A firm that runs outdoor trail parks hires out 1/10 scale radio-controlled crawlers. It needs a four-wheel-drive trail crawler chassis, complete with drive, steering, radio gear and battery, to go under the body shells it already owns. Most drivers are beginners. They hit rocks, roll the truck over and cross mud, grit and puddles all day. Staff must change the battery between hires without tools, and a wheel by undoing one nut. The truck must stop by itself when it loses the radio signal.

The maker moulds plastics and machines small metal parts. Its presses take pieces up to 270 mm long, and assembly is by hand.

| Item | Target or limit |
|---|---|
| Volume | 4,000 a year |
| Length; width, wheels straight | 630; 340 mm at most |
| Mass with battery, without shell | 3.5 kg at most |
| Wheelbase, set by the shell | 340 mm |
| Shell | 0.5 kg; lights on 5 V |
| Shell's holes, for 6 mm posts | 155.5 mm ahead of and behind the middle; 80 mm apart in front, 77 mm behind |
| Shell's seats above the floor, before its weight is on | 190 mm front, 258 mm rear |
| Wheels | 12 mm hex, 2.2 inch beads |
| Battery, in stock | 7.2 V, 1,800 mAh; up to 139 x 46 x 24 mm |
| Clearance | 55 mm under the middle, 30 mm between the wheels of each pair |
| One wheel on a rock, its partner down | 80 mm |
| Slope | 30 degrees, for 30 seconds |
| Speed on the level | 1 m/s |
| Full turn | within 2 m |
| Running time | 20 minutes |
| Either bumper landing on a rock | 35 N upward, no lasting bend |

The designer's answer:

**What the trail asks**

1. *Loads.* I plan for 3.0 kg, plus the 0.5 kg shell: 3.5 x 9.81 = 34 N, taken as 35 N. A 30 degree slope on 125 mm tyres needs 35 x sin 30 x 0.0625 = 1.09 N m at the wheels. The worst shaft load is one wheel jammed while the other three have no grip.

**Keeping four wheels on the rock**

2. *Rigid axles.* Independent arms lose. Within 340 mm of width they can be about 80 mm long, and 80 mm between two wheels swings them 30 degrees each way. With 31 degrees of steering, the outer shaft joint would bend 42 degrees. The belly would also sink as the wheels rise. A rigid axle keeps its clearance: 62.5 - 25 = 37.5 mm under the case.

3. *Location.* A wishbone 118 mm long holds each axle sideways by one ball above it. Two lower links stop it twisting. The axle rolls 23 degrees each way, which is 253 x sin 23 = 99 mm between its wheels.

4. *Shocks.* Four oil shocks, 108 mm between eyes, have 27 mm of stroke and set all the travel stops. The front springs are compressed 5.7 mm at ride height and the rear ones 5.3 mm. The shocks extend by 5 mm, so the springs still press at full droop.

5. *Locked axles.* An open differential gives both wheels equal torque, so a wheel in the air leaves the other almost none. A locked axle drives the wheel that grips. The tyres scrub in turns for it.

**Walking pace from a small motor**

6. *One central motor.* A 36 mm motor at axle height would have its underside 45 mm above the floor, in the puddles. Beside the gearbox it is at 80 mm. One 550-size, 60-turn brushed motor drives both axles.

7. *Ratio.* Gears of 18:88, 18:28:50 and 15:40 teeth give 36.2:1. With 0.86 for losses, the 0.11 N m stall torque becomes 3.4 N m at the wheels. The slope takes 1.09 / (36.2 x 0.86) = 0.035 N m from the motor. Without the middle stage it would take 0.097 N m, close to stall. Free speed is 7,500 / 36.2 = 207 rpm, or 1.36 m/s.

8. *Slipper clutch.* Two phenolic pads pressed with 57 N slip at 57 x 0.35 x 2 x 0.0127 = 0.51 N m. At one wheel that is 3.8 N m at most. The front half shaft's 4.2 mm neck then sees 260 MPa in shear, which quenched and tempered 42CrMo4 bears.

9. *Shafts and bearings.* Splined shafts with two universal joints follow the axles and overlap by 29 mm at ride height. The shafts in the gearbox and axles run in sealed ball bearings. The bevel pinion has a 5 x 13 and a 5 x 10 bearing; I estimate 350 and 130 N on them at stall, still to be tested.

**Steering under load**

10. A 0.88 N m waterproof servo lies over the front axle. Through a 23.5 mm horn and 32 mm arms it gives 1.2 N m at the kingpins. Scrubbing both tyres takes about 17.5 N x 31.5 mm = 0.55 N m at a friction of 1. A horn swing of 45 degrees turns the wheels about 31 degrees.

**A 560 mm truck from 270 mm presses**

11. *Frame.* A one-piece moulding does not fit the press. A short centre frame does: two side plates, two 239 mm rails, a skid and two trays. Bent plates carry the bumpers and posts.

12. *End plates.* On the front plate, 35 N at the toe acts 156 mm ahead of the frame bolts. The two arms there are 15.2 mm wide each beside their holes and 3 mm thick: 5,460 / 45.6 = 120 MPa. Damp glass-filled nylon, with a tensile strength of about 110 MPa, has no margin there. 6061-T6 yields at about 276 MPa. The rear plate sees about 100 MPa at its post holes.

13. *Front bumper's ends.* Their rear wall is cut back to 256.5 mm ahead of the middle, because a steered and lifted tyre sweeps to 255 mm.

**Materials and processes at 4,000 a year**

- *Frame, cases, axles, wheels:* moulded PA6-GF30, with 0.6 to 1 degree of draft on most walls. Slides core the cross holes. Many pieces serve both ends or both sides, which saves moulds.
- *Suspension links and ball eyes:* unfilled PA6. A 6 mm ball snaps through a 5.8 mm mouth and stretches it 3.4%, too much for the filled grade.
- *Spur, pistons, rod guides:* moulded acetal.
- *End plates:* laser-cut, bent with a 7.5 mm inner radius, tapped and anodised. No press tool is needed.
- *Gearbox gears:* turned and hobbed steel. *Bevels, lockers, yokes:* metal injection moulded 16MnCr5, ground or reamed where they must fit.
- *Shock bodies and caps:* turned 6061-T6.
- *Tyres:* moulded natural rubber over foam, glued to the rims.
- *Bought:* motor, servo, receiver, battery, fuse, bearings, pins, O-rings and screws.

**Power and leads**

14. The battery lies lengthwise in a 140 mm bay under two hook-and-loop straps, 48 mm ahead of the middle, which puts weight on the front axle on climbs. The potted controller cuts the motor at 20 A at once, and after 2 s over 8 A; a stalled motor draws 12 A. It also supplies 5 V at 2 A to the receiver, servo and lights. The servo's lead runs under the tray in two clips, with slack for the axle. The motor leads have bullet plugs.

15. The controller can't break a short in the battery leads ahead of it. About 100 A would flow there, by estimate, and the leads can burn. So a 15 A fuse sits in the plus lead, right at the cells: it is glued upright to the pack's nose, above the tray's low end. A stalled motor and a full 5 V load together draw less than 14 A, which it bears. Packs in stock get the same fuse before release.

**Order of assembly**

1. Fill and close the gearbox; add motor, slipper and cover; screw it to the skid.
2. Add side plates, rails and trays, then the receiver and controller.
3. Build each axle aside, join it to its centre shaft, then fit links and shocks.
4. Fit the end plates with posts and bumpers, then the wheels.
5. Solder the fuse into the battery's plus lead and glue it to the pack. Plug the leads into the receiver, close its lid and strap in the battery.

**Service**

- Battery: two straps and a plug.
- Wheel: one M4 nut.
- Motor: the skid comes down with the gearbox. That means four sill screws, eight link pivot screws, both centre shafts and the motor's two bullet plugs. Four countersunk screws then free the gearbox from the skid, and two more the motor.

**Check against the brief**

- Volume: the processes suit 4,000 a year, but it isn't shown that the presses and hand assembly keep up; their hours per truck are to be worked out. Longest moulding: met, 239 of 270 mm.
- Length: met, 566 of 630 mm, over the shackles. Width: met, 305 of 340 mm.
- Mass: met by estimate, 3.0 of 3.5 kg; to be weighed.
- Wheelbase, shell holes and seats: met, with 340 mm between the axles and posts 155.5 mm from the middle, 80 mm apart in front and 77 mm behind. The shell sits on 2 mm rubber rings at 190 and 258 mm; its weight then lowers the frame by about 3 mm.
- Shell's mass: met, with posts for 5 N. Lights: there is a 5 V plug, but a stalled servo takes 1.8 of the 2 A, so the lights are to be tested with the servo stalled. Only 0.2 A is left for them and the receiver: the firm has yet to tell us the lights' current, and if it is too much, the controller needs a larger 5 V converter.
- Wheel standard and battery size: met, with a 12 mm hex, 56 mm (2.2 inch) bead seats and a bay of 140 x 50 mm, open above, for 139 x 46 x 24 mm.
- Clearance: met, about 61 mm under the middle with the shell on (64 mm without) and 37.5 mm under the axles, where 55 and 30 mm are asked.
- Wheel lift: met by geometry, 99 mm for the 80 mm rock.
- Slope: torque met, three times the need for 2 s, and by estimate twice the need (0.07 N m at the motor) at the 8 A that the controller allows for longer. The motor's continuous 0.028 N m holds only about 23 degrees, so heating over 30 seconds is to be tested, as is grip.
- Speed: 1.36 m/s free; to be tested under load.
- Turn: about 1.6 m by geometry; to be tested, since locked axles widen it.
- Running time: 1.8 Ah / 3.5 A = 31 minutes for the motor alone; to be tested.
- Bumper load: met for a load at the bumper's middle, 120 MPa front and 100 MPa rear against a yield of 276 MPa; a landing on a corner also twists the plate and is to be tested.
- Battery without tools, wheel by one nut: met.
- Stop on lost signal: missed on a 30 degree slope, where the truck's weight turns the unbraked motor; on the level, to be tested. Before release it needs a brake that holds the truck on that slope without a signal: at least 1.09 / 36.2 = 0.030 N m at the motor's shaft, from a spring that current releases. Its place, its current and its seal against mud are still to be worked out. Shorting the motor isn't enough, as the truck would still roll at about 0.4 m/s. Roll-overs, mud and water: to be tested; the motor has open cooling slots, which need a guard against grit that isn't in the model yet.

Trade-offs I accept:

- The motor is slow to change, the price of its place between the link pivots.
- The end plates bend at about 80 N (front) and 100 N (rear), so a hard crash can bend them.
- Drive torque on a 30 degree climb leans the frame by an estimated 6.5 degrees, because the springs are soft.
- A damp wishbone or lower link has about twice the buckling strength that a wedged wheel asks, by estimate.
- The sway bar holders are fitted, but no bar.

I don't accept the missing brake: a truck that loses its signal on a steep slope rolls away. The model still lacks it.

design.py (build123d, millimetres) builds the pieces and their assembly, and ends with product, the parts list, where each made piece names the folder of its shop programs. Its other words: bodies: what moves as one, the first standing still; joins: how the copies of a body hold; joints: a tree, each at 0 in the pose drawn; stops: copies that meet at the end of a range; loops: pins that close a linkage; couples: gears, screws, belts and cables; rolls: how it runs on the floor; springs: their two ends; cables: drawn only; order: each copy with the way it comes from, and how far; show: about six seconds of the product at work; along: threaded on before the wire is fixed; carries: the load of its use; yearly: how many are made in a year; spec: the ratings, loads, sizes and flows of such a product; drives: what moves each axis; tools: tool points with their payload. Part 1 of 4:

FILE: design.py
"""X forward, y to its left, z up."""
import math
from functools import cache

from build123d import *


# ---- Whole vehicle
WHEELBASE, TRACK, TYRE_D, TYRE_W = 340, 253, 125, 52
AXLE_X, AXLE_Z, WHEEL_Y = WHEELBASE / 2, TYRE_D / 2, TRACK / 2
SIDES = (-1, 1)
DRAFT, PIN_DRAFT, WALL = 1, 0.6, 2.5
PILOT, CLEAR, WASHER_T = 2.5, 3.2, 0.5  # holes for M3 thread-forming screws, and an ISO 7089 M3 washer
SMALL_BEARING, PINION_BEARING, LOCKER_BEARING, BEARING_W = (5, 10), (5, 13), (10, 15), 4  # MR105, 695 and 6700
SEAT_R, PINION_SEAT_R = 4.98, 6.48  # an MR105 or 695 is pushed 0.04 tight into nylon and shut in between shoulders
SEAT_FLOAT = 0.2  # the end float of a shaft between two bearings in moulded seats
RING_FACE = 3.3  # radius of a shoulder that touches only an MR105 inner ring

# ---- Centre frame
PLATE_T, RAIL_T = 4, 4
RAIL_Y, BELLY_Y, SILL_Y = 42, 55.5, 49.5  # the side plate's outer face at its top, middle and foot
RAIL_TOP, RAIL_LOW, KNEE_Z, BELLY_LOW, SILL_TOP, SILL_LOW = 133, 126, 109, 82, 75, 66
RAIL_IN = RAIL_Y - PLATE_T
TRAY_Y = RAIL_IN - RAIL_T
RAIL_HOLE_Z, RAIL_HOLES = 129.5, (20.5, 41, 52, 57, 68)
FRONT_LUGS, REAR_LUGS = (41, 57, 68), (-52, -68)
SILL_SCREW = (15, 69.5)
LINK_PLATE_SCREW, LINK_PLATE_T = (26, 91), 3
SKID_Z, SKID_END, SKID_EAR = 64, 39.5, 6.4
TRAY_Z = 133.5
DECK_Z = TRAY_Z + WALL
PACK_L, PACK_W, PACK_H, PACK_X = 135, 46, 24, 48  # six sub-C cells
BAY_L, TRAY_END_Z, TRAY_STUD_X = 140, 142, 96  # the bay takes stick packs and 139 mm hard cases
STRAP_X, STRAP_W, STRAP_T = (10, 80), 24, 1.2
BOX_X, BOX_L, BOX_W, BOX_SEAM, BOX_TOP = -43.5, 29, 40, 155, 165
LID_SCREW, LID_SEAT, AERIAL_AT = (10.5, -11), 5, (4.4, -9)
BOX_WALL, BOX_TONGUE, BOX_PILOT, NOTCH_HALF, NOTCH_DEPTH, LEAD_D = 2, 1.5, 8.5, 9.2, 4, 1.2
RECEIVER, SERVO_PLUG, SOCKET_DEPTH, PLUG_GRIP = (23, 15, 11), (7.9, 2.6, 14), 8, 0.04  # three-pole plugs of 2.54 pitch
LEAD_WAYS = {"lights": (-6.5, -1, 2), "throttle": (0, 4, 3), "servo": (6.5, -1, 3)}  # x and y of each lead's socket, and its cores
ESC_AT, ESC_L, ESC_W, ESC_H, BOARD_Z, BOARD_T = (-79.5, 4.5), 44, 38, 11, 6, 1.6
THERMAL_PAD_T = 1.5  # the 2.3 high FETs sink 0.4 into it
POWER_D, WIRE_PITCH = 3, 3.6
CAPACITOR_PITCH, CAPACITOR_HOLE = 3.5, 0.8  # the 0.6 leads of an 8 mm radial can
# Where the leads are soldered to the controller's board; the capacitor's, plus first, lie between the pack's
PAD_X, PACK_PAD_Y = 16.5, 4.7
LEAD_PADS = {"motor +": (-PAD_X, 1), "motor -": (-PAD_X, 12), "pack +": (PAD_X, PACK_PAD_Y), "pack -": (PAD_X, -PACK_PAD_Y), "switch": (17, 12.5), "receiver": (17, -12.1)}
CAPACITOR_LEADS = [(PAD_X, CAPACITOR_PITCH / 2), (PAD_X, -CAPACITOR_PITCH / 2)]
SINK_L, SINK_PINS, SINK_PITCH, SINK_PIN, SINK_H = 27, (6, 8), 4.9, 2.4, 12

# ---- End plates, posts and bumpers
SHEET_T, SHEET_R, SHEET_HALF, SHEET_Z = 3, 7.5, 45, 167
BLOCK_X, BLOCK_W, BLOCK_LOW = (95, 106), 6.6, 152.5
BLOCK_SCREW, SHEET_SCREW = (98.3, 158), (102.5, RAIL_IN + BLOCK_W / 2)
SHEET_BOLT, RAIL_NOSE_H = (116, RAIL_IN - RAIL_T / 2), 7  # a bolt from below draws the plate onto the rail's nose
FRONT_LEG, FRONT_FOOT, FRONT_TOE = 234, 121, 272  # outer face of the leg, top of the foot, its end
REAR_LEG, REAR_FOOT, REAR_TOE = 247, 94, 273
POST_X, FRONT_POST_Y, REAR_POST_Y, POST_D, TIP_D, POST_PEG = 155.5, 40, 38.5, 8, 6, 7
FRONT_POST_H, FRONT_TIP_H, REAR_POST_H, REAR_TIP_H, CLIP_HOLE, CLIP_PITCH = 21, 11, 89, 17, 1.5, 3.2
BUMPER_Z, BUMPER_LOW, BUMPER_SCREWS = 128, 110, [(x, y) for x in (254, 265) for y in (-25, 25)]
HOOP_FOOT, BAR_FOOT, HOOP_D, BAR_D, HOOP_SEAT, HOOP_PILOT = (266, 43), (260.2, 108.5), 6.6, 6.1, 2, 7.6
HOOP_PATH = [(*HOOP_FOOT, BUMPER_Z), (*HOOP_FOOT, BUMPER_Z + 7), (280, 35, 152.5)]
BAR_PATH = [(*BAR_FOOT, BUMPER_Z), (*BAR_FOOT, 140), (263.5, 54, 141.5), (271.5, 39.8, 142.5)]
REAR_BAR_X, REAR_BAR_H, REAR_BAR_SCREWS = (262, 275), 14, [(268.5, y) for y in (-25, 25)]
SHACKLES, LUG_W, LUG_HOLE = {"front": (280, 36, 123), "rear": (278, 82, 99)}, 6, 4

# ---- Suspension: points of the front half; the rear half is the front one turned half round
BALL_D, BALL_L, BALL_NECK, EYE_R, EYE_T = 6, 9, 4.2, 5, 4
SOCKET_D, SOCKET_MOUTH = 6.1, 5.8  # the ball snaps past the mouth, which stretches 3.4%
LINK_Y = 53
UPPER_PIVOT, LOWER_PIVOT, SHOCK_TOP = (35, 95.5), (34, 84.5), (83, 150.5)  # x, z on the frame
APEX, LOWER_EYE, SHOCK_EYE = (-17, 33), (-13, -8), (-16, 6.5)  # x, z from the axle's centre
FORK_IN, FORK_OUT, EAR_T = LINK_Y - BALL_L / 2, LINK_Y + BALL_L / 2, 3
WISHBONE_L = AXLE_X + APEX[0] - UPPER_PIVOT[0]
LINK_L = math.dist(LOWER_PIVOT, (AXLE_X + LOWER_EYE[0], AXLE_Z + LOWER_EYE[1]))
SHOCK_L = math.dist(SHOCK_TOP, (AXLE_X + SHOCK_EYE[0], AXLE_Z + SHOCK_EYE[1]))
LINK_HOLES, LINK_GROOVE, LINK_GROOVE_DEPTH = [x + 5 * k for x in (38, 67) for k in range(5)], (11, 25.5), 0.8
LINK_W, LINK_WALL, LINK_TAPER = 8.6, 2.4, (8, 17)  # the lower link's channel
DROOP, BUMP, ROLL = 3.7, 16.2, 23  # degrees of the wishbone, and of the axle about its apex ball, to the shocks' stops
ROLL_RISE = 5.1  # the wishbone's rise with one wheel lifted to full roll, while the other stays down

# ---- Shock: z from the upper eye, up the axis
SHOCK_THREAD, SHOCK_PITCH, SHOCK_BORE, SEAL_THREAD, SEAL_PITCH, ROD_D = 16, 1, 12, 10, 0.75, 3
CAP_TOP, CAP_LIP, CAP_LOW, CAP_D, CAP_FLATS = -7, -8.5, -17, 20.5, 19.5
BODY_TOP, BODY_THREAD_END, BODY_FLOOR, BODY_LOW, SPIGOT_LOW = -11, -40, -51, -53, -59  # inside
GUIDE_LOW, GUIDE_H, SEAL_CAP_LOW, SEAL_POCKET, SEAL_CORD = -61, 3.4, -62.3, 6.5, 2
EXTEND, COMPRESS, PISTON_T, CLIP_T = 5, 22, 2.5, 0.6  # the stroke each way from ride height
PISTON_LOW = BODY_FLOOR + EXTEND + CLIP_T
ROD_TOP, ROD_END_L, ROD_THREAD_L, ROD_END_DEPTH = PISTON_LOW + PISTON_T + CLIP_T + 1.3, 13, 6, 7
CUSHION_Z = SEAL_CAP_LOW - COMPRESS - SEAL_CORD / 2  # an O-ring on the spring seat's hub is the bump stop
SEAT_Z, COLLAR_Z = -90, {"front": -29, "rear": -37}
COLLAR_GROOVE = (8.8, 0.7, 2)  # r and z of the groove for an O-ring 16 x 1, which keeps the collar as set
# The springs, of 1.13 N/mm, press with 6.4 and 6.0 N at ride height, which carries the 1.5 kg frame; the body lowers it by 3.
# The drive's 0.41 N m on a 30 degree climb leans frame and body by 6.5 degrees
SPRING_D, SPRING_WIRE, SPRING_PRELOAD, SPRING_COILS = 20.9, 1.6, {"front": 5.7, "rear": 5.3}, 8
SPRING_SPIGOT = SPRING_D / 2 - SPRING_WIRE - 0.1

# ---- Transmission: u to the left, v up, z forward from the case's split on the output axis
MODULE, PINION_TEETH, SPUR_TEETH, TOP_TEETH, IDLER_TEETH, OUTPUT_TEETH = 0.5, 18, 88, 18, 28, 50
BEVEL_MODULE, BEVEL_TEETH, CROWN_TEETH, BEVEL_SHIFT, BEVEL_TOE = 1, 15, 40, 0.3, 0.72
BACKLASH = 0.05
GEARBOX_RATIO = SPUR_TEETH / PINION_TEETH * OUTPUT_TEETH / TOP_TEETH  # 13.6, and 36.2 with the bevels
GEARBOX_X, OUTPUT_Z = 15.5, 82
IDLER_WAY, TOP_WAY, MOTOR_WAY = 87, 145, 202  # degrees from each shaft to the next
GEAR_ROOM, CASE_H, SNOUT_L, MOTOR_PLATE_T = 6, 11.5, 55, 2.5
GEAR_FACE, SPUR_FACE, HUB_PIN_Z = (-5.5, 0.5), (16, 21), 3
CASE_SCREWS, CASE_FOOT = [(-17.3, -2), (17.3, 2), (9, 34)], (16, 4)
FOOT_SHOULDERS = (-4, -7)  # the outer top corners of the case's feet; the right foot runs into the screw boss over it
SPUR_POCKET, PAD_FLATS, PAD_BORE, PAD_T, SLIPPER_D, SLIPPER_T = 1.4, 35, 20, 1, 30, 2
# 57 N on two faces of friction 0.35 slip at 0.51 N m, the motor's stall, so that no shock passes; the nut sets it
SLIPPER_SPRING = {"wire": 1.2, "outer": 8, "active_coils": 3, "free_length": 11.6, "fitted_length": 9}
COVER_SCREW_WAYS, COVER_SCREW_R, MESH_SLOT = (10, 155), 28, 0.4  # the motor slides so far each way to set the mesh
MOTOR_D, MOTOR_L, MOTOR_BOSS, MOTOR_SHAFT, MOTOR_HOLES = 35.8, 57, 13, 3.175, 25  # 550 motor face
JOINT_X, YOKE_L, YOKE_PIN, YOKE_D, SLEEVE_D = 55.5, 15, 11.7, 12.5, 14.4
JOINT_GAP, JOINT_EAR, JOINT_THROAT, BARREL_D, PIN_D, JOINT_PIN_L = 8.2, 3.8, 8, 3.5, 2, 12
PIN_TIGHT, PIN_SLIP = PIN_D - 0.02, PIN_D + 0.05  # reamed holes for an ISO 8734 m6 dowel
SLEEVE_L, SLIDER_L, SPLINE_D, SPLINE_W, SPLINE_PLAY = 46, 50, 9.8, 3.8, 0.2

# ---- Axle: x outward from the vehicle, y along the axle, from its centre
CASE_R, COVER_HALF, HOUSING_END, FLANGE_T, SPIGOT_D, HUB_SCREW_X = 25, 23.5, 78, 4, 14, 11
COVER_SCREWS, COVER_BOSS = [(y, z) for y in (-20, 20) for z in (-14.5, 14.5)], 5
LOCKER_SEAT, CROWN_BACK, CROWN_WEB, CROWN_SCREW_R, LOCKER_PILOT = 15, 11, 3, 8.8, 11.6
PINION_SEATS, PINION_END, TUBE_BORE_R = (21, 31), 35, (3.9, 4.45)  # at stall the 695 carries 350 N and the MR105 130 N
SHAFT_IN, FLAT_END, FLATS, FLAT_PLAY = 7, 20, 3.8, 0.06  # the half shafts' ends in the locker
LOCKER_FLOAT, SOCKET_ROOM = 0.3, 1  # the locker's end float, on the side away from the crown wheel, and the room behind each half shaft
LOCKER_SHOULDERS = (LOCKER_FLOAT - LOCKER_SEAT, LOCKER_SEAT)
TRUSS, MOUNT_SCREW = [(52, 4), (28.5, 21), (10, 30)], (28.5, 16)
KINGPIN_Y, KNUCKLE_H, CARRIER_H, KNUCKLE_SEATS = 95, 14, 18.5, (8, 22)
CV_BALL, CV_CUP, CV_MOUTH, CV_SLOT, CV_RIDGE, CV_SWING = 8, 13, 2.3, 2.2, 1.9, 35
CV_SLEEVE_D, CV_SLEEVE_L, CV_SLEEVE_SEAT = 13.8, 5, 12.2
HEX_IN, HEX_BODY, HEX_PIN, HEX_OUT, HEX_FLATS, AXLE_END = 121, 122.6, 124, 128, 12, 139  # 12 mm wheel hex
STEER_ARM, TIE_Z, TIE_D, TIE_EYE_T, TIE_BOW = 32, 9.5, 7.6, 4.6, [(36, 42), (43, 26)]
DRAG_BALL = (35, -58, 27.5)
SERVO_Z, SERVO_EAR_X, SERVO_BOSS, SERVO_SHAFT_Y, SERVO_HOLES = 50.5, 4, 3.6, 10, (48, 10)  # standard servo, 40 x 20
HORN_X, HORN_FACE, HORN_L, SERVO_SPLINES, STEER = 19, 28, 23.5, 25, 45

# ---- Wheel: z outward from its middle
BEAD_R, BEAD_Z, RING_R, RING_T, RING_DIMPLES = 28, 22.5, 31, 2, 22  # 2.2 inch bead seat
HUB_SCREWS, HUB_SCREW_R, DISC_IN, DISC_OUT, WHEEL_WINDOWS, NUT_SEAT = 6, 8.2, 3.5, 7, 8, 6
TYRE_WALL, TREAD_PITCHES = 2.2, 14

X, Y, Z, ORIGIN = Vector(1, 0, 0), Vector(0, 1, 0), Vector(0, 0, 1), Vector(0, 0, 0)
CUT, KEEP = Mode.SUBTRACT, Mode.INTERSECT


def polar(r, degrees, about=(0, 0)):
    return about[0] + r * math.cos(math.radians(degrees)), about[1] + r * math.sin(math.radians(degrees))


def pitch_r(teeth):
    return MODULE * teeth / 2


IDLER_AT = polar(pitch_r(OUTPUT_TEETH + IDLER_TEETH), IDLER_WAY)
TOP_AT = polar(pitch_r(IDLER_TEETH + TOP_TEETH), TOP_WAY, IDLER_AT)
MOTOR_AT = polar(pitch_r(SPUR_TEETH + PINION_TEETH), MOTOR_WAY, TOP_AT)
MOTOR_SCREWS = [polar(s * MOTOR_HOLES / 2, MOTOR_WAY + 90, MOTOR_AT) for s in SIDES]
SPUR_COVER_SCREWS = [polar(COVER_SCREW_R, way, TOP_AT) for way in COVER_SCREW_WAYS]
PLATE_FACE = CASE_H + MOTOR_PLATE_T
CASE_LOW = SKID_Z + WALL - OUTPUT_Z
PINION_JOINT = PINION_END + YOKE_L
DRIVE_L = math.dist((JOINT_X, OUTPUT_Z), (AXLE_X - PINION_JOINT, AXLE_Z))
DRAG_L = math.dist(DRAG_BALL, (HORN_FACE + BALL_L / 2, SERVO_SHAFT_Y, SERVO_Z - HORN_L))


# ======== Sketches and features that many pieces use
def outline(*corners, r=0):
    """A closed outline. A corner's third number is its own radius."""
    with BuildSketch() as sketch:
        Polygon(*[c[:2] for c in corners], align=None)
        for corner in corners:
            if radius := corner[2] if len(corner) > 2 else r:
                fillet(sketch.vertices().sort_by_distance((*corner[:2], 0))[0], radius)
    return sketch.face()


def mirrored(corners, axis=0):
    """The corners of one half, and back along the other half."""
    other = [tuple(-v if k == axis else v for k, v in enumerate(c)) for c in reversed(corners) if c[axis]]
    return [*corners, *other]


def oblong(x0, x1, y0, y1, r=0):
    return outline((x0, y0), (x1, y0), (x1, y1), (x0, y1), r=r)


def disc(r, at=(0, 0)):
    return Face(Wire.make_circle(r, Plane((*at, 0))))


def octagon(flats, r=0):
    return outline(*[polar(flats / 2 / math.cos(math.pi / 8), 22.5 + 45 * k) for k in range(8)], r=r)


def belt(*wheels):
    """The outline of a belt round circles (x, y, r), given anticlockwise."""
    pairs = list(zip(wheels, wheels[1:] + wheels[:1]))
    ways = [math.degrees(math.atan2(b[1] - a[1], b[0] - a[0]) - math.acos((a[2] - b[2]) / math.dist(a[:2], b[:2]))) for a, b in pairs]
    edges = []
    for k, (a, b) in enumerate(pairs):
        wrap = (ways[k] - ways[k - 1]) % 360
        edges += [Edge.make_three_point_arc(*[polar(a[2], ways[k - 1] + wrap * f, a) for f in (0, 0.5, 1)]),
                  Edge.make_line(polar(a[2], ways[k], a), polar(b[2], ways[k], b))]
    return Face(Wire(edges))


def top(z):
    """Sketch plane x, y at a height."""
    return Plane.XY.offset(z)


def side(y):
    """Sketch plane x, z; it faces -y."""
    return Plane.XZ.offset(-y)


def front(x):
    """Sketch plane y, z; it faces +x."""
    return Plane.YZ.offset(x)


def prism(sketch, plane, height, draft=0):
    """An extrusion that narrows away from its plane by the draft."""
    way = plane.z_dir * math.copysign(1, height)
    solid = Solid.extrude(plane * sketch, way * abs(height))
    if draft:
        walls = [f for f in solid.faces() if abs(f.normal_at().dot(way)) < 0.5]
        solid = solid.draft(walls, Plane(plane.origin, z_dir=way), draft)
    return solid


def pad(sketch, plane, *heights, draft=DRAFT, mode=Mode.ADD):
    """Extrudes a sketch by one height, or to both sides of a parting plane by two."""
    halves = [prism(sketch, plane, height, draft) for height in heights]
    add(halves[0].fuse(*halves[1:]) if halves[1:] else halves[0], mode=mode)


def pocket(sketch, plane, *depths, draft=DRAFT):
    pad(sketch, plane, *depths, draft=draft, mode=CUT)


def section(profile):
    """A closed profile of points (r, z) on the XZ plane. A third number is the radius of the arc that ends there, positive anticlockwise."""
    with BuildSketch() as sketch:
        with BuildLine():
            for a, b in zip(profile, [*profile[1:], profile[0][:2]]):
                RadiusArc(a[:2], b[:2], -b[2]) if len(b) > 2 else Line(a[:2], b)
        make_face()
    return Plane.XZ * sketch.face()


def spun(profile, at=ORIGIN, way=Z, mode=Mode.ADD):
    """Revolves a profile about an axis."""
    add(Plane(at, z_dir=way) * Solid.revolve(section(profile), 360, Axis.Z), mode=mode)


def turned(outside, bore=None):
    """Revolves a lathe piece: outside and bore both run along rising z."""
    spun([*outside, *(reversed(bore) if bore else [(0, outside[-1][1]), (0, outside[0][1])])])


def stud(at, way, d, length, draft=0, mode=Mode.ADD):
    pad(disc(d / 2), Plane(at, z_dir=way), length, draft=draft, mode=mode)


def hole(at, way, d, depth, draft=0):
    stud(at, way, d, depth, draft, CUT)


def through(at, way, d, length=60):
    hole(Vector(at) - Vector(way) * length / 2, way, d, length)


def pilot(at, way, depth, d=PILOT):
    """A cored hole for a thread-forming screw."""
    hole(Vector(at) - Vector(way) * 0.3, way, d + 0.06, depth + 0.3, PIN_DRAFT)


def tube_path(points, bend=6):
    with BuildLine() as path:
        FilletPolyline(*points, radius=bend)
    return path.wire()


def tube(wire, d):
    add(Solid.sweep(Plane(wire @ 0, z_dir=wire % 0) * disc(d / 2), wire))


def socket(at, way=Z, snap=True):
    """The seat of a pivot ball, flared so that the ball's necks can swing; without the snap it is a cup that opens toward "way"."""
    mouth, lip = SOCKET_MOUTH / 2, math.sqrt(SOCKET_D**2 - SOCKET_MOUTH**2) / 2
    rim, far = mouth + 2, lip + 2
    seat = [(rim, -far), (mouth, -lip), (mouth, lip, SOCKET_D / 2), (rim, far)]
    cup = [(2.4, -far), (2.4, -math.sqrt(SOCKET_D**2 / 4 - 2.4**2)), (SOCKET_D / 2, 0, SOCKET_D / 2), (SOCKET_D / 2 + 0.1, far)]
    spun([(0, -far), *(seat if snap else cup), (0, far)], at, way, CUT)


def half_tooth(teeth, r, module=MODULE, shift=0, backlash=BACKLASH):
    """Half the angle of a 20 degree involute tooth at a radius, in degrees."""
    pitch, pressure = module * teeth / 2, math.radians(20)
    roll = math.acos(min(1, pitch * math.cos(pressure) / r))
    thickness = module * (math.pi / 2 + 2 * shift * math.tan(pressure)) - backlash
    return math.degrees(thickness / 2 / pitch + math.tan(pressure) - pressure - math.tan(roll) + roll)


def gear(teeth):
    """A spur gear's outline, with a tooth on +x."""
    root, tip = pitch_r(teeth) - 1.25 * MODULE, pitch_r(teeth) + MODULE
    start = max(root + 0.1, pitch_r(teeth) * math.cos(math.radians(20)))
    edges, step = [], 360 / teeth
    for k in range(teeth):
        up, down = ([polar(r, k * step + s * half_tooth(teeth, r)) for r in (start, (start + tip) / 2, tip)] for s in SIDES)
        feet = [polar(root, a * step + s * half_tooth(teeth, start)) for a, s in ((k, -1), (k, 1), (k + 1, -1))]
        edges += [Edge.make_line(feet[0], up[0]), Edge.make_three_point_arc(*up), Edge.make_line(up[2], down[2]),
                  Edge.make_three_point_arc(*down[::-1]), Edge.make_line(down[0], feet[1]), Edge.make_line(feet[1], feet[2])]
    return Face(Wire(edges))


def bevel_point(teeth, mate, height):
    """(r, z) of a point that stands so high over the pitch circle on the back cone; the apex is at 0."""
    cone = math.atan2(teeth, mate)
    return BEVEL_MODULE * teeth / 2 + height * math.cos(cone), BEVEL_MODULE * mate / 2 - height * math.sin(cone)


def bevel_gaps(teeth, mate, shift, first):
    """Cuts the gaps of a straight bevel gear, the first at that angle."""
    virtual = teeth / math.cos(math.atan2(teeth, mate))
    pitch = BEVEL_MODULE * virtual / 2

    def point(height, s):
        along, across = polar(pitch + height, 180 / virtual - half_tooth(virtual, pitch + height, BEVEL_MODULE, shift, 2 * BACKLASH))
        r, z = bevel_point(teeth, mate, along - pitch)
        return Vector(r, s * across, z)

    def gap(size):
        a, b = ([point((shift + h) * BEVEL_MODULE, s) * size for h in (-1.25, 0, 1.15)] for s in SIDES)
        r, z = bevel_point(teeth, mate, 3 * BEVEL_MODULE)
        peak = Vector(r, 0, z) * size
        return Wire([Edge.make_three_point_arc(*a), Edge.make_line(a[2], peak), Edge.make_line(peak, b[2]), Edge.make_three_point_arc(*b[::-1]), Edge.make_line(b[0], a[0])])

    cutter = Solid.make_loft([gap(BEVEL_TOE - 0.1), gap(1.12)], ruled=True)
    add([Rot(0, 0, first + 360 * k / teeth) * cutter for k in range(teeth)], mode=CUT)


# ======== Centre frame: drawn for the right side or the front, in the vehicle's coordinates
SIDE_FACE = [(-RAIL_Y, RAIL_TOP + 1), (-RAIL_Y, RAIL_LOW), (-BELLY_Y, KNEE_Z), (-BELLY_Y, BELLY_LOW), (-SILL_Y, SILL_TOP), (-SILL_Y, SILL_LOW - 1)]


def make_side_plate():
    edge = [(19, SILL_LOW, 4), (28, 77, 3), (28, 103, 2), (34, 108.5, 3), (68, RAIL_LOW - 1), (73, RAIL_LOW - 1, 2), (73, RAIL_TOP, 3)]
    windows = [[(6, 124), (56, 124), (32, 113.5)],
               [(14.5, 109.8, 0.6), (16.5, 114.5, 0.6), (28, 109.8, 0.6), (28, 106.5, 0.6)],
               [(1.8, 88, 1), (19, 88, 1), (22, 97, 1), (22, 104, 1), (14, 104, 1), (12, 102, 1), (1.8, 102, 1)]]
    inside = side(-RAIL_IN + 1)
    with BuildPart() as plate:
        pad(outline(*SIDE_FACE, *[(y + PLATE_T, z) for y, z in SIDE_FACE[::-1]]), front(0), 80, -80, draft=0)
        pad(outline(*mirrored(edge)), inside, 25, draft=PIN_DRAFT, mode=KEEP)
        for s in SIDES:
            stud((s * LINK_PLATE_SCREW[0], PLATE_T - BELLY_Y, LINK_PLATE_SCREW[1]), -Y, 6.5, FORK_OUT - BELLY_Y + PLATE_T, DRAFT)
            for window in windows:
                pocket(outline(*[(s * c[0], *c[1:]) for c in window], r=1.2), inside, 25, draft=-PIN_DRAFT)
            pilot((s * LINK_PLATE_SCREW[0], -FORK_OUT, LINK_PLATE_SCREW[1]), Y, 7)
            through((s * SILL_SCREW[0], -SILL_Y, SILL_SCREW[1]), Y, CLEAR)
            through((s * 9.5, -BELLY_Y, 106), Y, 2)
            for x in RAIL_HOLES:
                through((s * x, -RAIL_Y, RAIL_HOLE_Z), Y, CLEAR)
                if x < RAIL_HOLES[1]:
                    hole((s * x, -RAIL_Y, RAIL_HOLE_Z), Y, 5, 2)
        through((0, -RAIL_Y, RAIL_HOLE_Z), Y, 2.2)
        pocket(outline(*mirrored([(11.5, 108.5, 1.5), (11.5, 122, 10.5)])), inside, 25, draft=-PIN_DRAFT)
        pocket(oblong(-17, 17, SILL_TOP + 0.5, BELLY_LOW - 1, 1.5), inside, 25, draft=-PIN_DRAFT)
    return plate.part


def make_upper_rail():
    """The end plate lies on the rail's top and nose, and its block sits in an angle on the rail's side."""
    (near, far), crest, bolt_x = BLOCK_X, SHEET_Z - SHEET_T, SHEET_BOLT[0]
    nose = [(bolt_x + 3.5, crest, 0.8), (bolt_x + 3.5, crest - RAIL_NOSE_H, 0.8), (bolt_x - 3.9, crest - RAIL_NOSE_H, 1)]
    edge = [(0, 135, 8), (82, 157.5, 6), (88.5, 157.5, 2), (92, crest, 2), *nose, (far, BLOCK_LOW - 3.6, 1.5), (90, 146, 4), (71, RAIL_LOW, 3)]
    angle = [(near - 3, BLOCK_LOW - 3), (far - 1, BLOCK_LOW - 3), (far - 1, BLOCK_LOW), (near, BLOCK_LOW), (near, crest - 0.6), (near - 1.6, crest - 0.6), (near - 3, crest - 3)]
    middle = side(-RAIL_IN + RAIL_T / 2)
    with BuildPart() as rail:
        pad(oblong(-bolt_x - 5, bolt_x + 5, -RAIL_IN, -TRAY_Y), top(RAIL_LOW - 1), 45, draft=0)
        for s in SIDES:
            stud((s * bolt_x, -SHEET_BOLT[1], crest + 1), -Z, 6.4, RAIL_NOSE_H + 2)
        pad(outline(*mirrored(edge)), middle, RAIL_T, -RAIL_T, mode=KEEP)
        for s in SIDES:
            through((s * bolt_x, -SHEET_BOLT[1], crest), Z, CLEAR, 20)
            pocket(outline((s * 27, 135), (s * 68, 135), (s * 78, 148.5), r=1.4), middle, RAIL_T, -RAIL_T, draft=-DRAFT)
            pad(outline(*[(s * x, z) for x, z in angle]), side(-RAIL_IN), 2.8, draft=0)
            stud((s * BLOCK_SCREW[0], -TRAY_Y, BLOCK_SCREW[1]), Y, 6.4, 3, DRAFT)
            pilot((s * BLOCK_SCREW[0], -RAIL_IN, BLOCK_SCREW[1]), Y, 8)
            through((s * SHOCK_TOP[0], -RAIL_IN, SHOCK_TOP[1]), Y, CLEAR)
            through((s * 88, -RAIL_IN, 155), Y, 2)
            for x in RAIL_HOLES[1:]:
                through((s * x, -RAIL_IN, RAIL_HOLE_Z), Y, CLEAR)
    return rail.part


def make_link_plate():
    spare = [(a + b) / 2 for a, b in zip(UPPER_PIVOT, LOWER_PIVOT)]
    with BuildPart() as plate:
        pad(belt((*LOWER_PIVOT, 4.4), (*UPPER_PIVOT, 4.4), (*LINK_PLATE_SCREW, 4.4)), side(0), LINK_PLATE_T / 2, -LINK_PLATE_T / 2)
        for (x, z), d in ((UPPER_PIVOT, CLEAR), (LOWER_PIVOT, CLEAR), (LINK_PLATE_SCREW, CLEAR), (spare, 2.6)):
            through((x, 0, z), Y, d)
    return plate.part


def make_plate_block():
    with BuildPart() as block:
        pad(oblong(*BLOCK_X, BLOCK_LOW, SHEET_Z - SHEET_T, 0.8), side(0), BLOCK_W / 2, -BLOCK_W / 2, draft=PIN_DRAFT)
        through((BLOCK_SCREW[0], 0, BLOCK_SCREW[1]), Y, CLEAR)
        pilot((SHEET_SCREW[0], 0, SHEET_Z - SHEET_T), -Z, 10)
    return block.part


def make_bar_holder():
    with BuildPart() as holder:
        pad(belt((REAR_LUGS[1], RAIL_HOLE_Z, 3.8), (-73, 146, 4.6)), side(0), 1.5, -1.5)
        through((REAR_LUGS[1], 0, RAIL_HOLE_Z), Y, CLEAR)
        through((-73, 0, 146), Y, 3)
        pocket(belt((-69.8, 135.5, 1.2), (-71.2, 140, 1.2)), side(0), 2, -2, draft=0)
    return holder.part


SKID_HALF = SILL_Y - PLATE_T
SKID_UNDERSIDE = [(25, SKID_Z), (SKID_END, SKID_Z + 11)]


def make_skid():
    """The floor under the gearbox, with the inner ears of the link pivots. Its inside is"""
    (knee, low), (end, high) = SKID_UNDERSIDE
    with BuildPart() as skid:
        pad(outline(*mirrored([(knee, low), (end, high), (end - 0.1, high + WALL), (knee - 0.8, low + WALL)])), side(0), SKID_HALF, -SKID_HALF, draft=0)
        for s in SIDES:
            wall = outline(*[(s * y, z) for y, z in ((SKID_HALF, low), (SKID_HALF, high + 1), (SKID_HALF - WALL, high + 1), (SKID_HALF - WALL - 0.2, low))])
            flank = prism(outline(*mirrored([(knee, low), (end, high), (end - 0.1, high + 1)])), side(0), -s * 60)
            add(prism(wall, front(-end), 2 * end) & flank)
            for e in SIDES:
                ear = outline(*[(e * x, *rest) for x, *rest in ((30.3, high - 4.5), (end - 0.1, high + 0.5), (end - 0.4, UPPER_PIVOT[1] + 4.3, 3.5), (30.7, UPPER_PIVOT[1] + 4.3, 3.5))])
                taper = outline(*[(s * y, z) for y, z in ((FORK_IN - 0.4, low), (FORK_IN - 0.6, 105), (FORK_IN - SKID_EAR + 0.3, 105), (FORK_IN - SKID_EAR - 0.2, low))])
                add(prism(ear, side(s * (FORK_IN - SKID_EAR - 1)), -s * (SKID_EAR + 2), PIN_DRAFT) & prism(taper, front(-end), 2 * end))
                pad(oblong(e * SILL_SCREW[0] - 3.2, e * SILL_SCREW[0] + 3.2, s * (SKID_HALF - 9), s * (SKID_HALF - 1), 1), top(low + 1), SILL_SCREW[1] + 2.2 - low)
                pilot((e * SILL_SCREW[0], s * SKID_HALF, SILL_SCREW[1]), -s * Y, 10)
                for x, z in (UPPER_PIVOT, LOWER_PIVOT):
                    stud((e * x, s * (FORK_IN - 1), z), s * Y, 6, 1, 10)
                    pilot((e * x, s * FORK_IN, z), -s * Y, SKID_EAR + 1)
                spun([(0, -1), (3.4, -1), (3.4, 0.05), (CLEAR / 2, 1.85), (CLEAR / 2, 4), (0, 4)], (GEARBOX_X + e * CASE_FOOT[1], s * CASE_FOOT[0], low), Z, CUT)
            pocket(oblong(s * 28, s * 50, -10, 10, 4), top(low), 20, draft=-DRAFT)
    return skid.part


def tray_lugs(places, inner):
    """Lugs under a tray's floor that take the rail screws."""
    for x in places:
        for s in SIDES:
            lug = outline((x - 3.2, DECK_Z), (x - 3.1, RAIL_HOLE_Z - 3.2, 2.9), (x + 3.1, RAIL_HOLE_Z - 3.2, 2.9), (x + 3.2, DECK_Z))
            ends = outline(*[(s * y, z) for y, z in ((inner - 0.2, DECK_Z), (inner, RAIL_LOW), (TRAY_Y, RAIL_LOW), (TRAY_Y, DECK_Z))])
            add(prism(lug, side(0), -s * TRAY_Y) & prism(ends, front(x - 5), 10))
            pilot((x, s * TRAY_Y, RAIL_HOLE_Z), -s * Y, TRAY_Y - inner + 1)


TRAY_HALF, TRAY_REAR, TRAY_FRONT = PACK_W / 2 + 2, PACK_X - BAY_L / 2 - 2.2, PACK_X + BAY_L / 2 + 2.2
BOX_FEET = [(s * LID_SCREW[0], s * LID_SCREW[1]) for s in SIDES]


def make_battery_tray():
    wide = TRAY_HALF + WALL
    with BuildPart() as tray:
        pad(oblong(TRAY_REAR, TRAY_FRONT, -wide, wide, 2), top(TRAY_Z), 22.5)
        pocket(oblong(PACK_X - BAY_L / 2, PACK_X + BAY_L / 2, -TRAY_HALF, TRAY_HALF, 0.5), top(DECK_Z), 30, draft=-PIN_DRAFT)
        pocket(outline((-40, TRAY_END_Z + 1), (-3, TRAY_END_Z + 1, 11), (0, 160), (-40, 160)), side(0), 40, -40, draft=0)
        pocket(outline((130, TRAY_END_Z), (130, 160), (102.5, 160), (104, TRAY_END_Z, 12)), side(0), 40, -40, draft=0)
        pad(oblong(PACK_X + BAY_L / 2 + 0.1, TRAY_FRONT - 0.2, -8, 8), top(TRAY_END_Z), 5)
        stud((TRAY_STUD_X, 0, TRAY_Z), -Z, 8, 13, DRAFT)
        hole((TRAY_STUD_X, 0, TRAY_Z - 14), Z, 4, 14, PIN_DRAFT)
        for x in STRAP_X:
            for s in SIDES:
                pocket(oblong(x - STRAP_W / 2 - 0.6, x + STRAP_W / 2 + 0.6, s * (PACK_W / 2 - 0.6), s * (TRAY_HALF - 0.2)), top(DECK_Z), -WALL, draft=0)
        tray_lugs(FRONT_LUGS, wide - 1.5)
    return tray.part


def make_radio_tray():
    """Carries the receiver box, the controller and the switch. Its outline is"""
    rear = ESC_AT[0] - ESC_W / 2 - 0.5
    with BuildPart() as tray:
        pad(oblong(rear, BOX_X + BOX_L / 2 + 0.5, -26, 30, 3), top(DECK_Z), -WALL)
        tray_lugs(REAR_LUGS, 25)
        for x, y in BOX_FEET:
            through((BOX_X + x, y, TRAY_Z), Z, CLEAR)
    return tray.part


def box_outline(inset=0):
    return oblong(inset - BOX_L / 2, BOX_L / 2 - inset, inset - BOX_W / 2, BOX_W / 2 - inset, 3.5 - inset)


def lead_notch(above=0):
    """The way for the leads, down from the box's rim"""
    return outline(*mirrored([(NOTCH_HALF, -NOTCH_DEPTH, 1.5), (NOTCH_HALF + 0.075 * (NOTCH_DEPTH + above), above)]))


def make_receiver_box():
    """A tongue on its rim locates the lid. Two bosses take the screws from the tray, and the tall one, which is cored through, also the lid's."""
    height = BOX_SEAM - DECK_Z
    with BuildPart() as box:
        pad(box_outline(), top(height), -height)
        pad(box_outline(BOX_WALL / 2), top(height), BOX_TONGUE)
        pocket(box_outline(BOX_WALL) - disc(3, LID_SCREW), top(height + BOX_TONGUE), BOX_WALL - height - BOX_TONGUE)
        stud((*BOX_FEET[0], BOX_WALL), Z, 6.4, 8, DRAFT)
        pocket(Pos(0, height) * lead_notch(BOX_TONGUE), side(BOX_W / 2 + 1), 4, draft=0)
        pilot((*LID_SCREW, height + BOX_TONGUE), -Z, height + BOX_TONGUE - BOX_PILOT)
        for place in BOX_FEET:
            pilot((*place, 0), Z, BOX_PILOT)
    return box.part


def make_receiver_lid():
    height, (x, y) = BOX_TOP - BOX_SEAM, LID_SCREW
    with BuildPart() as lid:
        pad(box_outline(), top(0), height)
        fillet(lid.edges().group_by(Axis.Z)[-1], 1.5)
        pocket(box_outline(BOX_WALL) - belt((x, y, 4.7), (x + 6, y, 4.7)), top(0), height - BOX_WALL)
        pocket(box_outline(BOX_WALL / 2 - 0.1), top(0), BOX_TONGUE)
        pocket(belt((x, y, 3.1), (x + 6, y, 3.1)), top(LID_SEAT), height, draft=-DRAFT)
        through((x, y, 0), Z, CLEAR)
        stud((*AERIAL_AT, height), Z, 4.5, 3.5, DRAFT)
        hole((*AERIAL_AT, height + 4), -Z, 2.2, 6.2, PIN_DRAFT)
    return lid.part


# ======== Speed controller: from the middle of its underside
BOARD_L, BOARD_W = ESC_L - 3.6, ESC_W - 3.6


def make_controller_case():
    with BuildPart() as case:
        pad(oblong(-ESC_L / 2, ESC_L / 2, -ESC_W / 2, ESC_W / 2, 2.5), top(ESC_H), -ESC_H)
        pocket(oblong(-BOARD_L / 2 - 0.3, BOARD_L / 2 + 0.3, -BOARD_W / 2 - 0.3, BOARD_W / 2 + 0.3, 1), top(ESC_H), BOARD_Z - ESC_H)
        pocket(oblong(0.8 - BOARD_L / 2, BOARD_L / 2 - 0.8, 0.8 - BOARD_W / 2, BOARD_W / 2 - 0.8, 1), top(BOARD_Z), 1.8 - BOARD_Z)
    return case.part


def make_controller_board():
    with BuildPart() as board:
        pad(oblong(-BOARD_L / 2, BOARD_L / 2, -BOARD_W / 2, BOARD_W / 2, 1), top(0), BOARD_T, draft=0)
        for lead in ("motor +", "motor -", "pack +", "pack -"):
            through((*LEAD_PADS[lead], 0), Z, 2.4)
        for place in CAPACITOR_LEADS:
            through((*place, 0), Z, CAPACITOR_HOLE)
    return board.part


def sink_slots(count):
    return [(k - (count - 2) / 2) * SINK_PITCH for k in range(count - 1)]


def sink_comb():
    """The extruded section of the heat sink: y, z."""
    gap = (SINK_PITCH - SINK_PIN) / 2
    slots = [p for y in sink_slots(SINK_PINS[1]) for p in ((y - gap, SINK_H), (y - gap, 2), (y + gap, 2), (y + gap, SINK_H))]
    return [(ESC_W / 2, SINK_H), (ESC_W / 2, 0), (-ESC_W / 2, 0), (-ESC_W / 2, SINK_H), *slots]


def make_heat_sink():
    gap = (SINK_PITCH - SINK_PIN) / 2
    with BuildPart() as sink:
        pad(outline(*sink_comb()), front(-SINK_L / 2), SINK_L, draft=0)
        for x in sink_slots(SINK_PINS[0]):
            pocket(oblong(x - gap, x + gap, -ESC_W, ESC_W), top(2), SINK_H, draft=0)
    return sink.part


# ======== End plates, posts and bumpers: each drawn as if it stood at the front
def x_windows(centre, half_l, half_w, rear, nose):
    """Four triangles round an X."""
    flanks = [[(centre - half_l, s * half_w), (centre + half_l, s * half_w), (centre, s * 6)] for s in SIDES]
    return [*flanks, [(rear, -24), (centre - 7, 0), (rear, 24)], [(nose, -24), (nose, 24), (centre + 7, 0)]]


END_PLATES = {
    "front": dict(leg=FRONT_LEG, foot=FRONT_FOOT, toe=FRONT_TOE, notch=(123, 23), post=FRONT_POST_Y, peg=-POST_PEG, bumper=BUMPER_SCREWS,
                  windows=x_windows(192, 23, 33, 162, 220), ovals=[((137, s * 9.5, 5.5), (144, s * 9.5, 4)) for s in SIDES],
                  spare=[(x, s * y) for x in (148.5, 154) for y in (20, 27) for s in SIDES]),
    "rear": dict(leg=REAR_LEG, foot=REAR_FOOT, toe=REAR_TOE, notch=(117, 21), post=REAR_POST_Y, peg=-POST_PEG, bumper=REAR_BAR_SCREWS,
                 windows=[*x_windows(198, 25, 31, 166, 230), [(126, -18), (156, -28), (156, 28), (126, 18)]], ovals=[],
                 spare=[(x, s * REAR_POST_Y) for x in (166, 171.5, 177, 182.5) for s in SIDES])}
SPARE_HOLE, SHEET_HOLE, PEG_HOLE = 2.5, 3.4, 3


def plate_edge(end, far):
    """The plan outline of an end plate, out to x = far. Its necks yield at 80 N (rear 100 N) on the bumper, up or down; lifting the vehicle there asks 13 N."""
    depth, half = END_PLATES[end]["notch"]
    return outline(*mirrored([(far, SHEET_HALF), (BLOCK_X[0] + 2, SHEET_HALF, 3), (BLOCK_X[0] + 2, SHEET_HALF - 8, 3), (depth, half, 4)], 1))


def plate_openings(end):
    """All that is cut through the top of an end plate, except the holes for the bolts from below."""
    size = END_PLATES[end]
    holes = [((SHEET_SCREW[0], s * SHEET_SCREW[1]), SHEET_HOLE) for s in SIDES] + [((POST_X, s * size["post"]), SHEET_HOLE) for s in SIDES]
    holes += [((POST_X + size["peg"], s * size["post"]), PEG_HOLE) for s in SIDES] + [(at, SPARE_HOLE) for at in size["spare"]]
    return [*[disc(d / 2, at) for at, d in holes], *[belt(*oval) for oval in size["ovals"]], *[outline(*w, r=2) for w in size["windows"]]]


def end_plate(end):
    leg, foot, toe = (END_PLATES[end][k] for k in ("leg", "foot", "toe"))
    t, r = SHEET_T, SHEET_R
    with BuildPart() as plate:
        pad(outline((BLOCK_X[0], SHEET_Z), (leg, SHEET_Z, r + t), (leg, foot, r), (toe, foot), (toe, foot - t), (leg - t, foot - t, r + t),
                    (leg - t, SHEET_Z - t, r), (BLOCK_X[0], SHEET_Z - t)), side(SHEET_HALF), 2 * SHEET_HALF, draft=0)
        pad(plate_edge(end, toe), top(0), SHEET_Z, draft=0, mode=KEEP)
        add([prism(opening, top(SHEET_Z), -t) for opening in plate_openings(end)], mode=CUT)
        for x, y in END_PLATES[end]["bumper"]:
            hole((x, y, foot), -Z, SHEET_HOLE, t)
        for s in SIDES:
            hole((SHEET_BOLT[0], s * SHEET_BOLT[1], SHEET_Z), -Z, 3, t)
    return plate.part


def make_front_plate():
    return end_plate("front")


def make_rear_plate():
    return end_plate("rear")


def post(y, height, tip, holes):
    """A body post with its clip holes, and a foot whose peg keeps it from turning."""
    spun([(0, 0), (POST_D / 2, 0), (POST_D / 2, height), (TIP_D / 2, height), (TIP_D / 2, height + tip - 1), (TIP_D / 2 - 1, height + tip, 1), (0, height + tip)], (0, y, 0))
    pad(oblong(-POST_PEG - 2.2, 0, y - 2.6, y + 2.6), top(0), 3, draft=0)
    stud((-POST_PEG, y, 0), -Z, PEG_HOLE - 0.3, 2.5)
    for k in range(holes):
        through((0, y, height + tip - CLIP_PITCH * (k + 1)), Y, CLIP_HOLE, TIP_D + 1)


def make_front_post():
    with BuildPart() as piece:
        post(0, FRONT_POST_H, FRONT_TIP_H, 2)
        pilot(ORIGIN, Z, FRONT_POST_H - 2)
    return piece.part


def make_rear_posts():
    low, high, wide = 14, 80, 5.3
    with BuildPart() as piece:
        for s in SIDES:
            post(s * REAR_POST_Y, REAR_POST_H, REAR_TIP_H, 4)
        for s in SIDES:
            pad(outline((-s * REAR_POST_Y, low - wide), (s * REAR_POST_Y, high - wide), (s * REAR_POST_Y, high + wide), (-s * REAR_POST_Y, low + wide)), front(0), 1.8, -1.8, draft=0)
        for s in SIDES:
            pilot((0, s * REAR_POST_Y, 0), Z, 13)
            pocket(oblong(s * REAR_POST_Y - 1.3, s * REAR_POST_Y + 1.3, 15, REAR_POST_H - 2.5, 1), front(POST_D / 2), -5.5)  # cored from behind
    return piece.part

def shackle_lugs(at, wall):
    x, y, z = at
    for s in SIDES:
        pad(outline((wall, z - 3.8), (x + 3.8, z - 3.8, 3.6), (x + 3.8, z + 3.8, 3.6), (wall, z + 3.8)), side(s * y), LUG_W / 2, -LUG_W / 2, draft=0)
        through((x, s * y, z), Y, LUG_HOLE, LUG_W + 0.1)


def bumper_plan(inset=0):
    """The ends are cut back behind, where a steered and lifted tyre sweeps to x = 255, and their tips are solid"""
    heel = 256.5 + inset
    tip = [(heel, 105.5 - inset, 0.5), (264.9 - inset, 105.5 - inset, 0.5)] if inset else [(heel, 114, 1), (261, 114, 1), (264, 108.5, 1)]
    return outline(*mirrored([(246 + inset, 80 - inset / 4, 4), (heel, 98 - inset / 4, 4), *tip, (275.5 - inset, 44, 4)], 1))


def make_front_bumper():
    parting = SHACKLES["front"][2]
    with BuildPart() as bumper:
        pad(bumper_plan(), top(parting), BUMPER_Z - parting, -14)
        pocket(bumper_plan(WALL), top(BUMPER_Z - WALL), -20, draft=-PIN_DRAFT)
        for x, y in BUMPER_SCREWS:
            stud((x, y, BUMPER_Z - 1), -Z, 6.6, 10, DRAFT)
        pocket(outline(*mirrored([(SHEET_HALF + 1, FRONT_FOOT), (105, BUMPER_LOW), (120, BUMPER_LOW), (120, 100)])), front(240), 40, draft=0)
        shackle_lugs(SHACKLES["front"], 274)
        for x, y in BUMPER_SCREWS:
            pilot((x, y, FRONT_FOOT), Z, 8)
        for s in SIDES:
            through((HOOP_FOOT[0], s * HOOP_FOOT[1], BUMPER_Z), Z, CLEAR, 2 * WALL + 1)
            hole((HOOP_FOOT[0], s * HOOP_FOOT[1], BUMPER_Z - HOOP_SEAT), -Z, 6.1, WALL - HOOP_SEAT)
            pocket(disc(CLEAR / 2, (BAR_FOOT[0], s * BAR_FOOT[1])), top(parting), 6, -14, draft=-PIN_DRAFT)
    return bumper.part


def make_hoop():
    with BuildPart() as hoop:
        tube(tube_path(mirrored(HOOP_PATH, 1)), HOOP_D)
        for s in SIDES:
            tube(tube_path([(x, s * y, z) for x, y, z in BAR_PATH]), BAR_D)
            for x, y in (HOOP_FOOT, BAR_FOOT):
                pilot((x, s * y, BUMPER_Z), Z, HOOP_PILOT)
            through((HOOP_PATH[2][0], s * 25, HOOP_PATH[2][2]), X, 2, 8)
    return hoop.part


def rear_bar_plan(inset=0):
    near, far = REAR_BAR_X[0] + inset, REAR_BAR_X[1] - inset
    return outline(*mirrored([(near, 116 - inset, 3.2 - inset), (far - 3, 116 - inset, 3.2 - inset), (far, 60, 20)], 1))


def make_rear_bumper():
    parting, height = SHACKLES["rear"][2], REAR_FOOT + REAR_BAR_H
    with BuildPart() as bumper:
        pad(rear_bar_plan(), top(parting), height - parting, REAR_FOOT - parting)
        pocket(rear_bar_plan(2.2), top(height - WALL), -REAR_BAR_H, draft=-PIN_DRAFT)
        shackle_lugs(SHACKLES["rear"], REAR_BAR_X[1] - 2.8)
        for x, y in REAR_BAR_SCREWS:
            stud((x, y, height - 1), -Z, 6.2, REAR_BAR_H - 1, PIN_DRAFT)
            pilot((x, y, REAR_FOOT), Z, 11)
        for y in (-104, -93, 93, 104):
            through((REAR_BAR_X[0] + 5.3, y, height), Z, 3, 2 * WALL + 1)
    return bumper.part


SHACKLE_EAR = 4.2


def make_shackle():
    """Hangs from a pin along y at its origin."""
    inner = LUG_W / 2 + 0.3
    with BuildPart() as shackle:
        with Locations(front(0) * Pos(0, -14.5)):
            Torus(9.3, 2.8)
        for s in SIDES:
            stud((0, s * inner, 0), s * Y, 7.6, SHACKLE_EAR)
            pad(oblong(s * inner, s * (inner + SHACKLE_EAR - 0.3), -8, 0), front(0), 2.5, -2.5, draft=0)
        pocket(oblong(-inner, inner, -11, 5), front(0), 5, -5, draft=0)
        through(ORIGIN, Y, CLEAR + 0.1)
    return shackle.part


# ======== Suspension links
BALL_SHOULDER = math.sqrt(BALL_D**2 - BALL_NECK**2) / 2
BALL_OUT = [(BALL_NECK / 2, -BALL_L / 2), (BALL_NECK / 2, -BALL_SHOULDER), (BALL_NECK / 2, BALL_SHOULDER, BALL_D / 2), (BALL_NECK / 2, BALL_L / 2)]
BALL_BORE = [(1.55, -BALL_L / 2), (1.55, BALL_L / 2)]
STANDOFF_L = FORK_IN - RAIL_IN
STANDOFF_OUT = [(2.8, 0), (3, 0.2), (3, STANDOFF_L - 2), (2.3, STANDOFF_L)]
STANDOFF_BORE = [(1.55, 0), (1.55, STANDOFF_L)]


def make_pivot_ball():
    with BuildPart() as ball:
        turned(BALL_OUT, BALL_BORE)
    return ball.part


def make_standoff():
    with BuildPart() as standoff:
        turned(STANDOFF_OUT, STANDOFF_BORE)
    return standoff.part


def eye(at, r=EYE_R):
    pad(disc(r, at), top(0), EYE_T / 2, -EYE_T / 2)


def link_channel():
    """The hollow of a lower link, which opens downward"""
    half, (neck, full) = LINK_W / 2 - LINK_WALL - 0.1, LINK_TAPER
    return prism(outline(*mirrored([(neck + 3.5, 0.6), (full, half), (LINK_L - full, half), (LINK_L - neck - 3.5, 0.6)], 1)), side(2.2), 35, -PIN_DRAFT)


def link_plan(less=0):
    """A lower link from above, which narrows toward its eyes, less a skin on each side."""
    (neck, full), thin, thick = LINK_TAPER, EYE_T / 2 - less, LINK_W / 2 - less
    return prism(outline(*mirrored([(0, thin), (neck, thin), (full, thick), (LINK_L - full, thick), (LINK_L - neck, thin), (LINK_L, thin)], 1)), side(5), 20)


def make_lower_link():
    """From the frame's eye along +x; y is up. Damp, it buckles at about 300 N; a wedged wheel asks 134 N."""
    half = LINK_W / 2
    edge = outline((0, 3.6), (0, -3.6), (14, -4.4), (72, -11, 120), (LINK_L - 14, -4.4), (LINK_L, -3.6), (LINK_L, 3.6), (LINK_L - 14, 4.4), (14, 4.4))
    with BuildPart() as link:
        pad(edge, top(0), half, -half)
        add(link_plan(), mode=KEEP)
        add(link_channel(), mode=CUT)
        for x in (0, LINK_L):
            eye((x, 0))
            socket((x, 0, 0))
        for x in LINK_HOLES:
            through((x, 0, 0), Z, 2.7)
        for a, b in (LINK_GROOVE, [LINK_L - x for x in LINK_GROOVE]):
            for s in SIDES:
                add(prism(belt((a, 0, 1.9), (b, 0, 1.9)), top(s * half), -s * (half - 1), DRAFT) - link_plan(LINK_GROOVE_DEPTH), mode=CUT)
    return link.part


FOOT_HUB, FOOT_BORE = FORK_IN + 0.15, BALL_NECK + 0.3
ARM_H, ARM_KNEE = 8, 13
ARM_WEB, ARM_FLANGE = (2, 2), (3.6, 5.5)  # from the arm's line outward and inward; the inner flange stiffens it against buckling
APEX_NECK = (WISHBONE_L - 7, 0, 4)  # the circle in the arms' crotch that a solid neck joins to the apex eye


def make_wishbone():
    """From the middle of its frame pivots along +x to the apex ball. Each foot is shut in between its ball and the skid, on which its hub bears."""
    def arm(s, outer, inner):
        return outline((2.5, s * (LINK_Y + 1.9)), (ARM_KNEE, s * (LINK_Y + outer)), (WISHBONE_L - 4, s * (0.6 + outer)), (WISHBONE_L - 3 - 2 * inner, -s),
                       (ARM_KNEE - 1, s * (LINK_Y - inner)), (2.5, s * (LINK_Y - 1.9)))
    with BuildPart() as bone:
        for s in SIDES:
            pad(arm(s, *ARM_WEB), top(0), ARM_H / 2, -ARM_H / 2)
            pad(arm(s, *ARM_FLANGE), top(0), 1, -1, draft=0)
            pad(disc(EYE_R), side(s * LINK_Y), EYE_T / 2, -EYE_T / 2, draft=0)
            stud((0, s * FOOT_HUB, 0), s * Y, 7.6, LINK_Y - FOOT_HUB)
        pad(outline((WISHBONE_L - 24, -10), (WISHBONE_L - 2, 0), (WISHBONE_L - 24, 10)), top(0), 1.2, -1.2, draft=0)
        for s in SIDES:
            pocket(outline((WISHBONE_L - 18, s * (ARM_H / 2 + 0.1)), (WISHBONE_L - 8, s * EYE_T / 2), (WISHBONE_L, s * EYE_T / 2), (WISHBONE_L, s * 5), (WISHBONE_L - 18, s * 5)), side(0), 15, -15, draft=0)
        pad(belt(APEX_NECK, (WISHBONE_L, 0, EYE_R)), top(0), EYE_T / 2, -EYE_T / 2)
        socket((WISHBONE_L, 0, 0))
        for s in SIDES:
            socket((0, s * LINK_Y, 0), s * Y, snap=False)
            through((0, s * LINK_Y, 0), Y, FOOT_BORE, BALL_L)
    return bone.part


# ======== Shock
SHOCK_R, SEAL_R, ROD_R = SHOCK_THREAD / 2, SEAL_THREAD / 2, ROD_D / 2
BODY_OUT = [(SEAL_R - 0.5, SPIGOT_LOW), (SEAL_R, SPIGOT_LOW + 0.5), (SEAL_R, BODY_LOW - 1.5), (SEAL_R - 0.55, BODY_LOW - 1.5), (SEAL_R - 0.55, BODY_LOW),
            (6.9, BODY_LOW), (7.25, BODY_LOW + 0.35), (7.25, BODY_THREAD_END - 0.75), (SHOCK_R, BODY_THREAD_END), (SHOCK_R, BODY_TOP - 0.7), (SHOCK_R - 0.7, BODY_TOP)]
BODY_BORE = [(SEAL_POCKET / 2, SPIGOT_LOW), (SEAL_POCKET / 2, BODY_LOW), (ROD_R + 0.05, BODY_LOW), (ROD_R + 0.05, BODY_FLOOR), (SHOCK_BORE / 2, BODY_FLOOR), (SHOCK_BORE / 2, BODY_TOP)]
CAP_THREAD_END, SEAL_THREAD_END, SEAL_CAP_TOP = BODY_TOP + 0.5, SPIGOT_LOW - 0.8, BODY_LOW  # the seal cap tightens on the body's shoulder, with the O-rings' pocket filled to 82%
CAP_OUT = [(CAP_D / 2 - 0.6, CAP_LOW), (CAP_D / 2, CAP_LOW + 0.6), (CAP_D / 2, CAP_TOP - 2), (CAP_D / 2 - 2, CAP_TOP)]
CAP_BORE = [(SHOCK_R, CAP_LOW), (SHOCK_R, CAP_THREAD_END), (SHOCK_R - SHOCK_PITCH / 2, CAP_THREAD_END), (SHOCK_R - SHOCK_PITCH / 2, CAP_LIP), (5.5, CAP_LIP), (5.5, CAP_TOP)]
SEAL_CAP_OUT = [(5.4, SEAL_CAP_LOW), (6.4, SEAL_CAP_LOW + 1), (6.4, SEAL_CAP_TOP)]
SEAL_CAP_BORE = [(ROD_R + 0.15, SEAL_CAP_LOW), (ROD_R + 0.15, GUIDE_LOW), (SEAL_R - SEAL_PITCH / 2, GUIDE_LOW), (SEAL_R - SEAL_PITCH / 2, SEAL_THREAD_END), (SEAL_R, SEAL_THREAD_END), (SEAL_R, SEAL_CAP_TOP)]
COLLAR_OUT = [(SPRING_SPIGOT, -1.5), (SPRING_SPIGOT, 0), (11.2, 0), (11.5, 0.3), (11.5, 2.7), (11.2, 3)]
COLLAR_BORE = [(SHOCK_R, -1.5), (SHOCK_R, 3)]
ROD_END_TOP = round(ROD_END_L - SHOCK_L, 1)
ROD_LOW, CLIP_SEATS = ROD_END_TOP - ROD_THREAD_L, (PISTON_LOW - CLIP_T, PISTON_LOW + PISTON_T)
ROD_OUT = [(ROD_R - 0.35, ROD_LOW), (ROD_R, ROD_LOW + 0.35),
           *[p for z in CLIP_SEATS for p in ((ROD_R, z - 0.025), (1.15, z - 0.025), (1.15, z + CLIP_T + 0.025), (ROD_R, z + CLIP_T + 0.025))],  # DIN 6799 2.3 grooves
           (ROD_R, ROD_TOP - 0.2), (ROD_R - 0.2, ROD_TOP)]


def make_shock_body():
    with BuildPart() as body:
        turned(BODY_OUT, BODY_BORE)
    return body.part


def make_shock_cap():
    with BuildPart() as cap:
        turned(CAP_OUT, CAP_BORE)
        pad(octagon(CAP_FLATS), top(CAP_LOW), 20, draft=0, mode=KEEP)
    return cap.part


def make_seal_cap():
    with BuildPart() as cap:
        turned(SEAL_CAP_OUT, SEAL_CAP_BORE)
    return cap.part


def make_collar():
    with BuildPart() as collar:
        turned(COLLAR_OUT, COLLAR_BORE)
        r, low, high = COLLAR_GROOVE
        hole((0, 0, low), Z, 2 * r, high - low)
    return collar.part


def make_shock_rod():
    with BuildPart() as rod:
        turned(ROD_OUT)
    return rod.part


def make_shock_eye():
    """The upper eye; the cap clamps its flange on the bladder."""
    with BuildPart() as piece:
        spun([(0, CAP_LIP - 1.5), (7.3, CAP_LIP - 1.5), (7.3, CAP_LIP), (5.35, CAP_LIP), (5.35, CAP_TOP + 0.3), (3, CAP_TOP + 1.2), (0, CAP_TOP + 1.2)])
        pad(belt((0, 0, 4.7), (0, -4.5, 3.6)), side(0), EYE_T / 2, -EYE_T / 2)
        socket(ORIGIN, Y)
    return piece.part
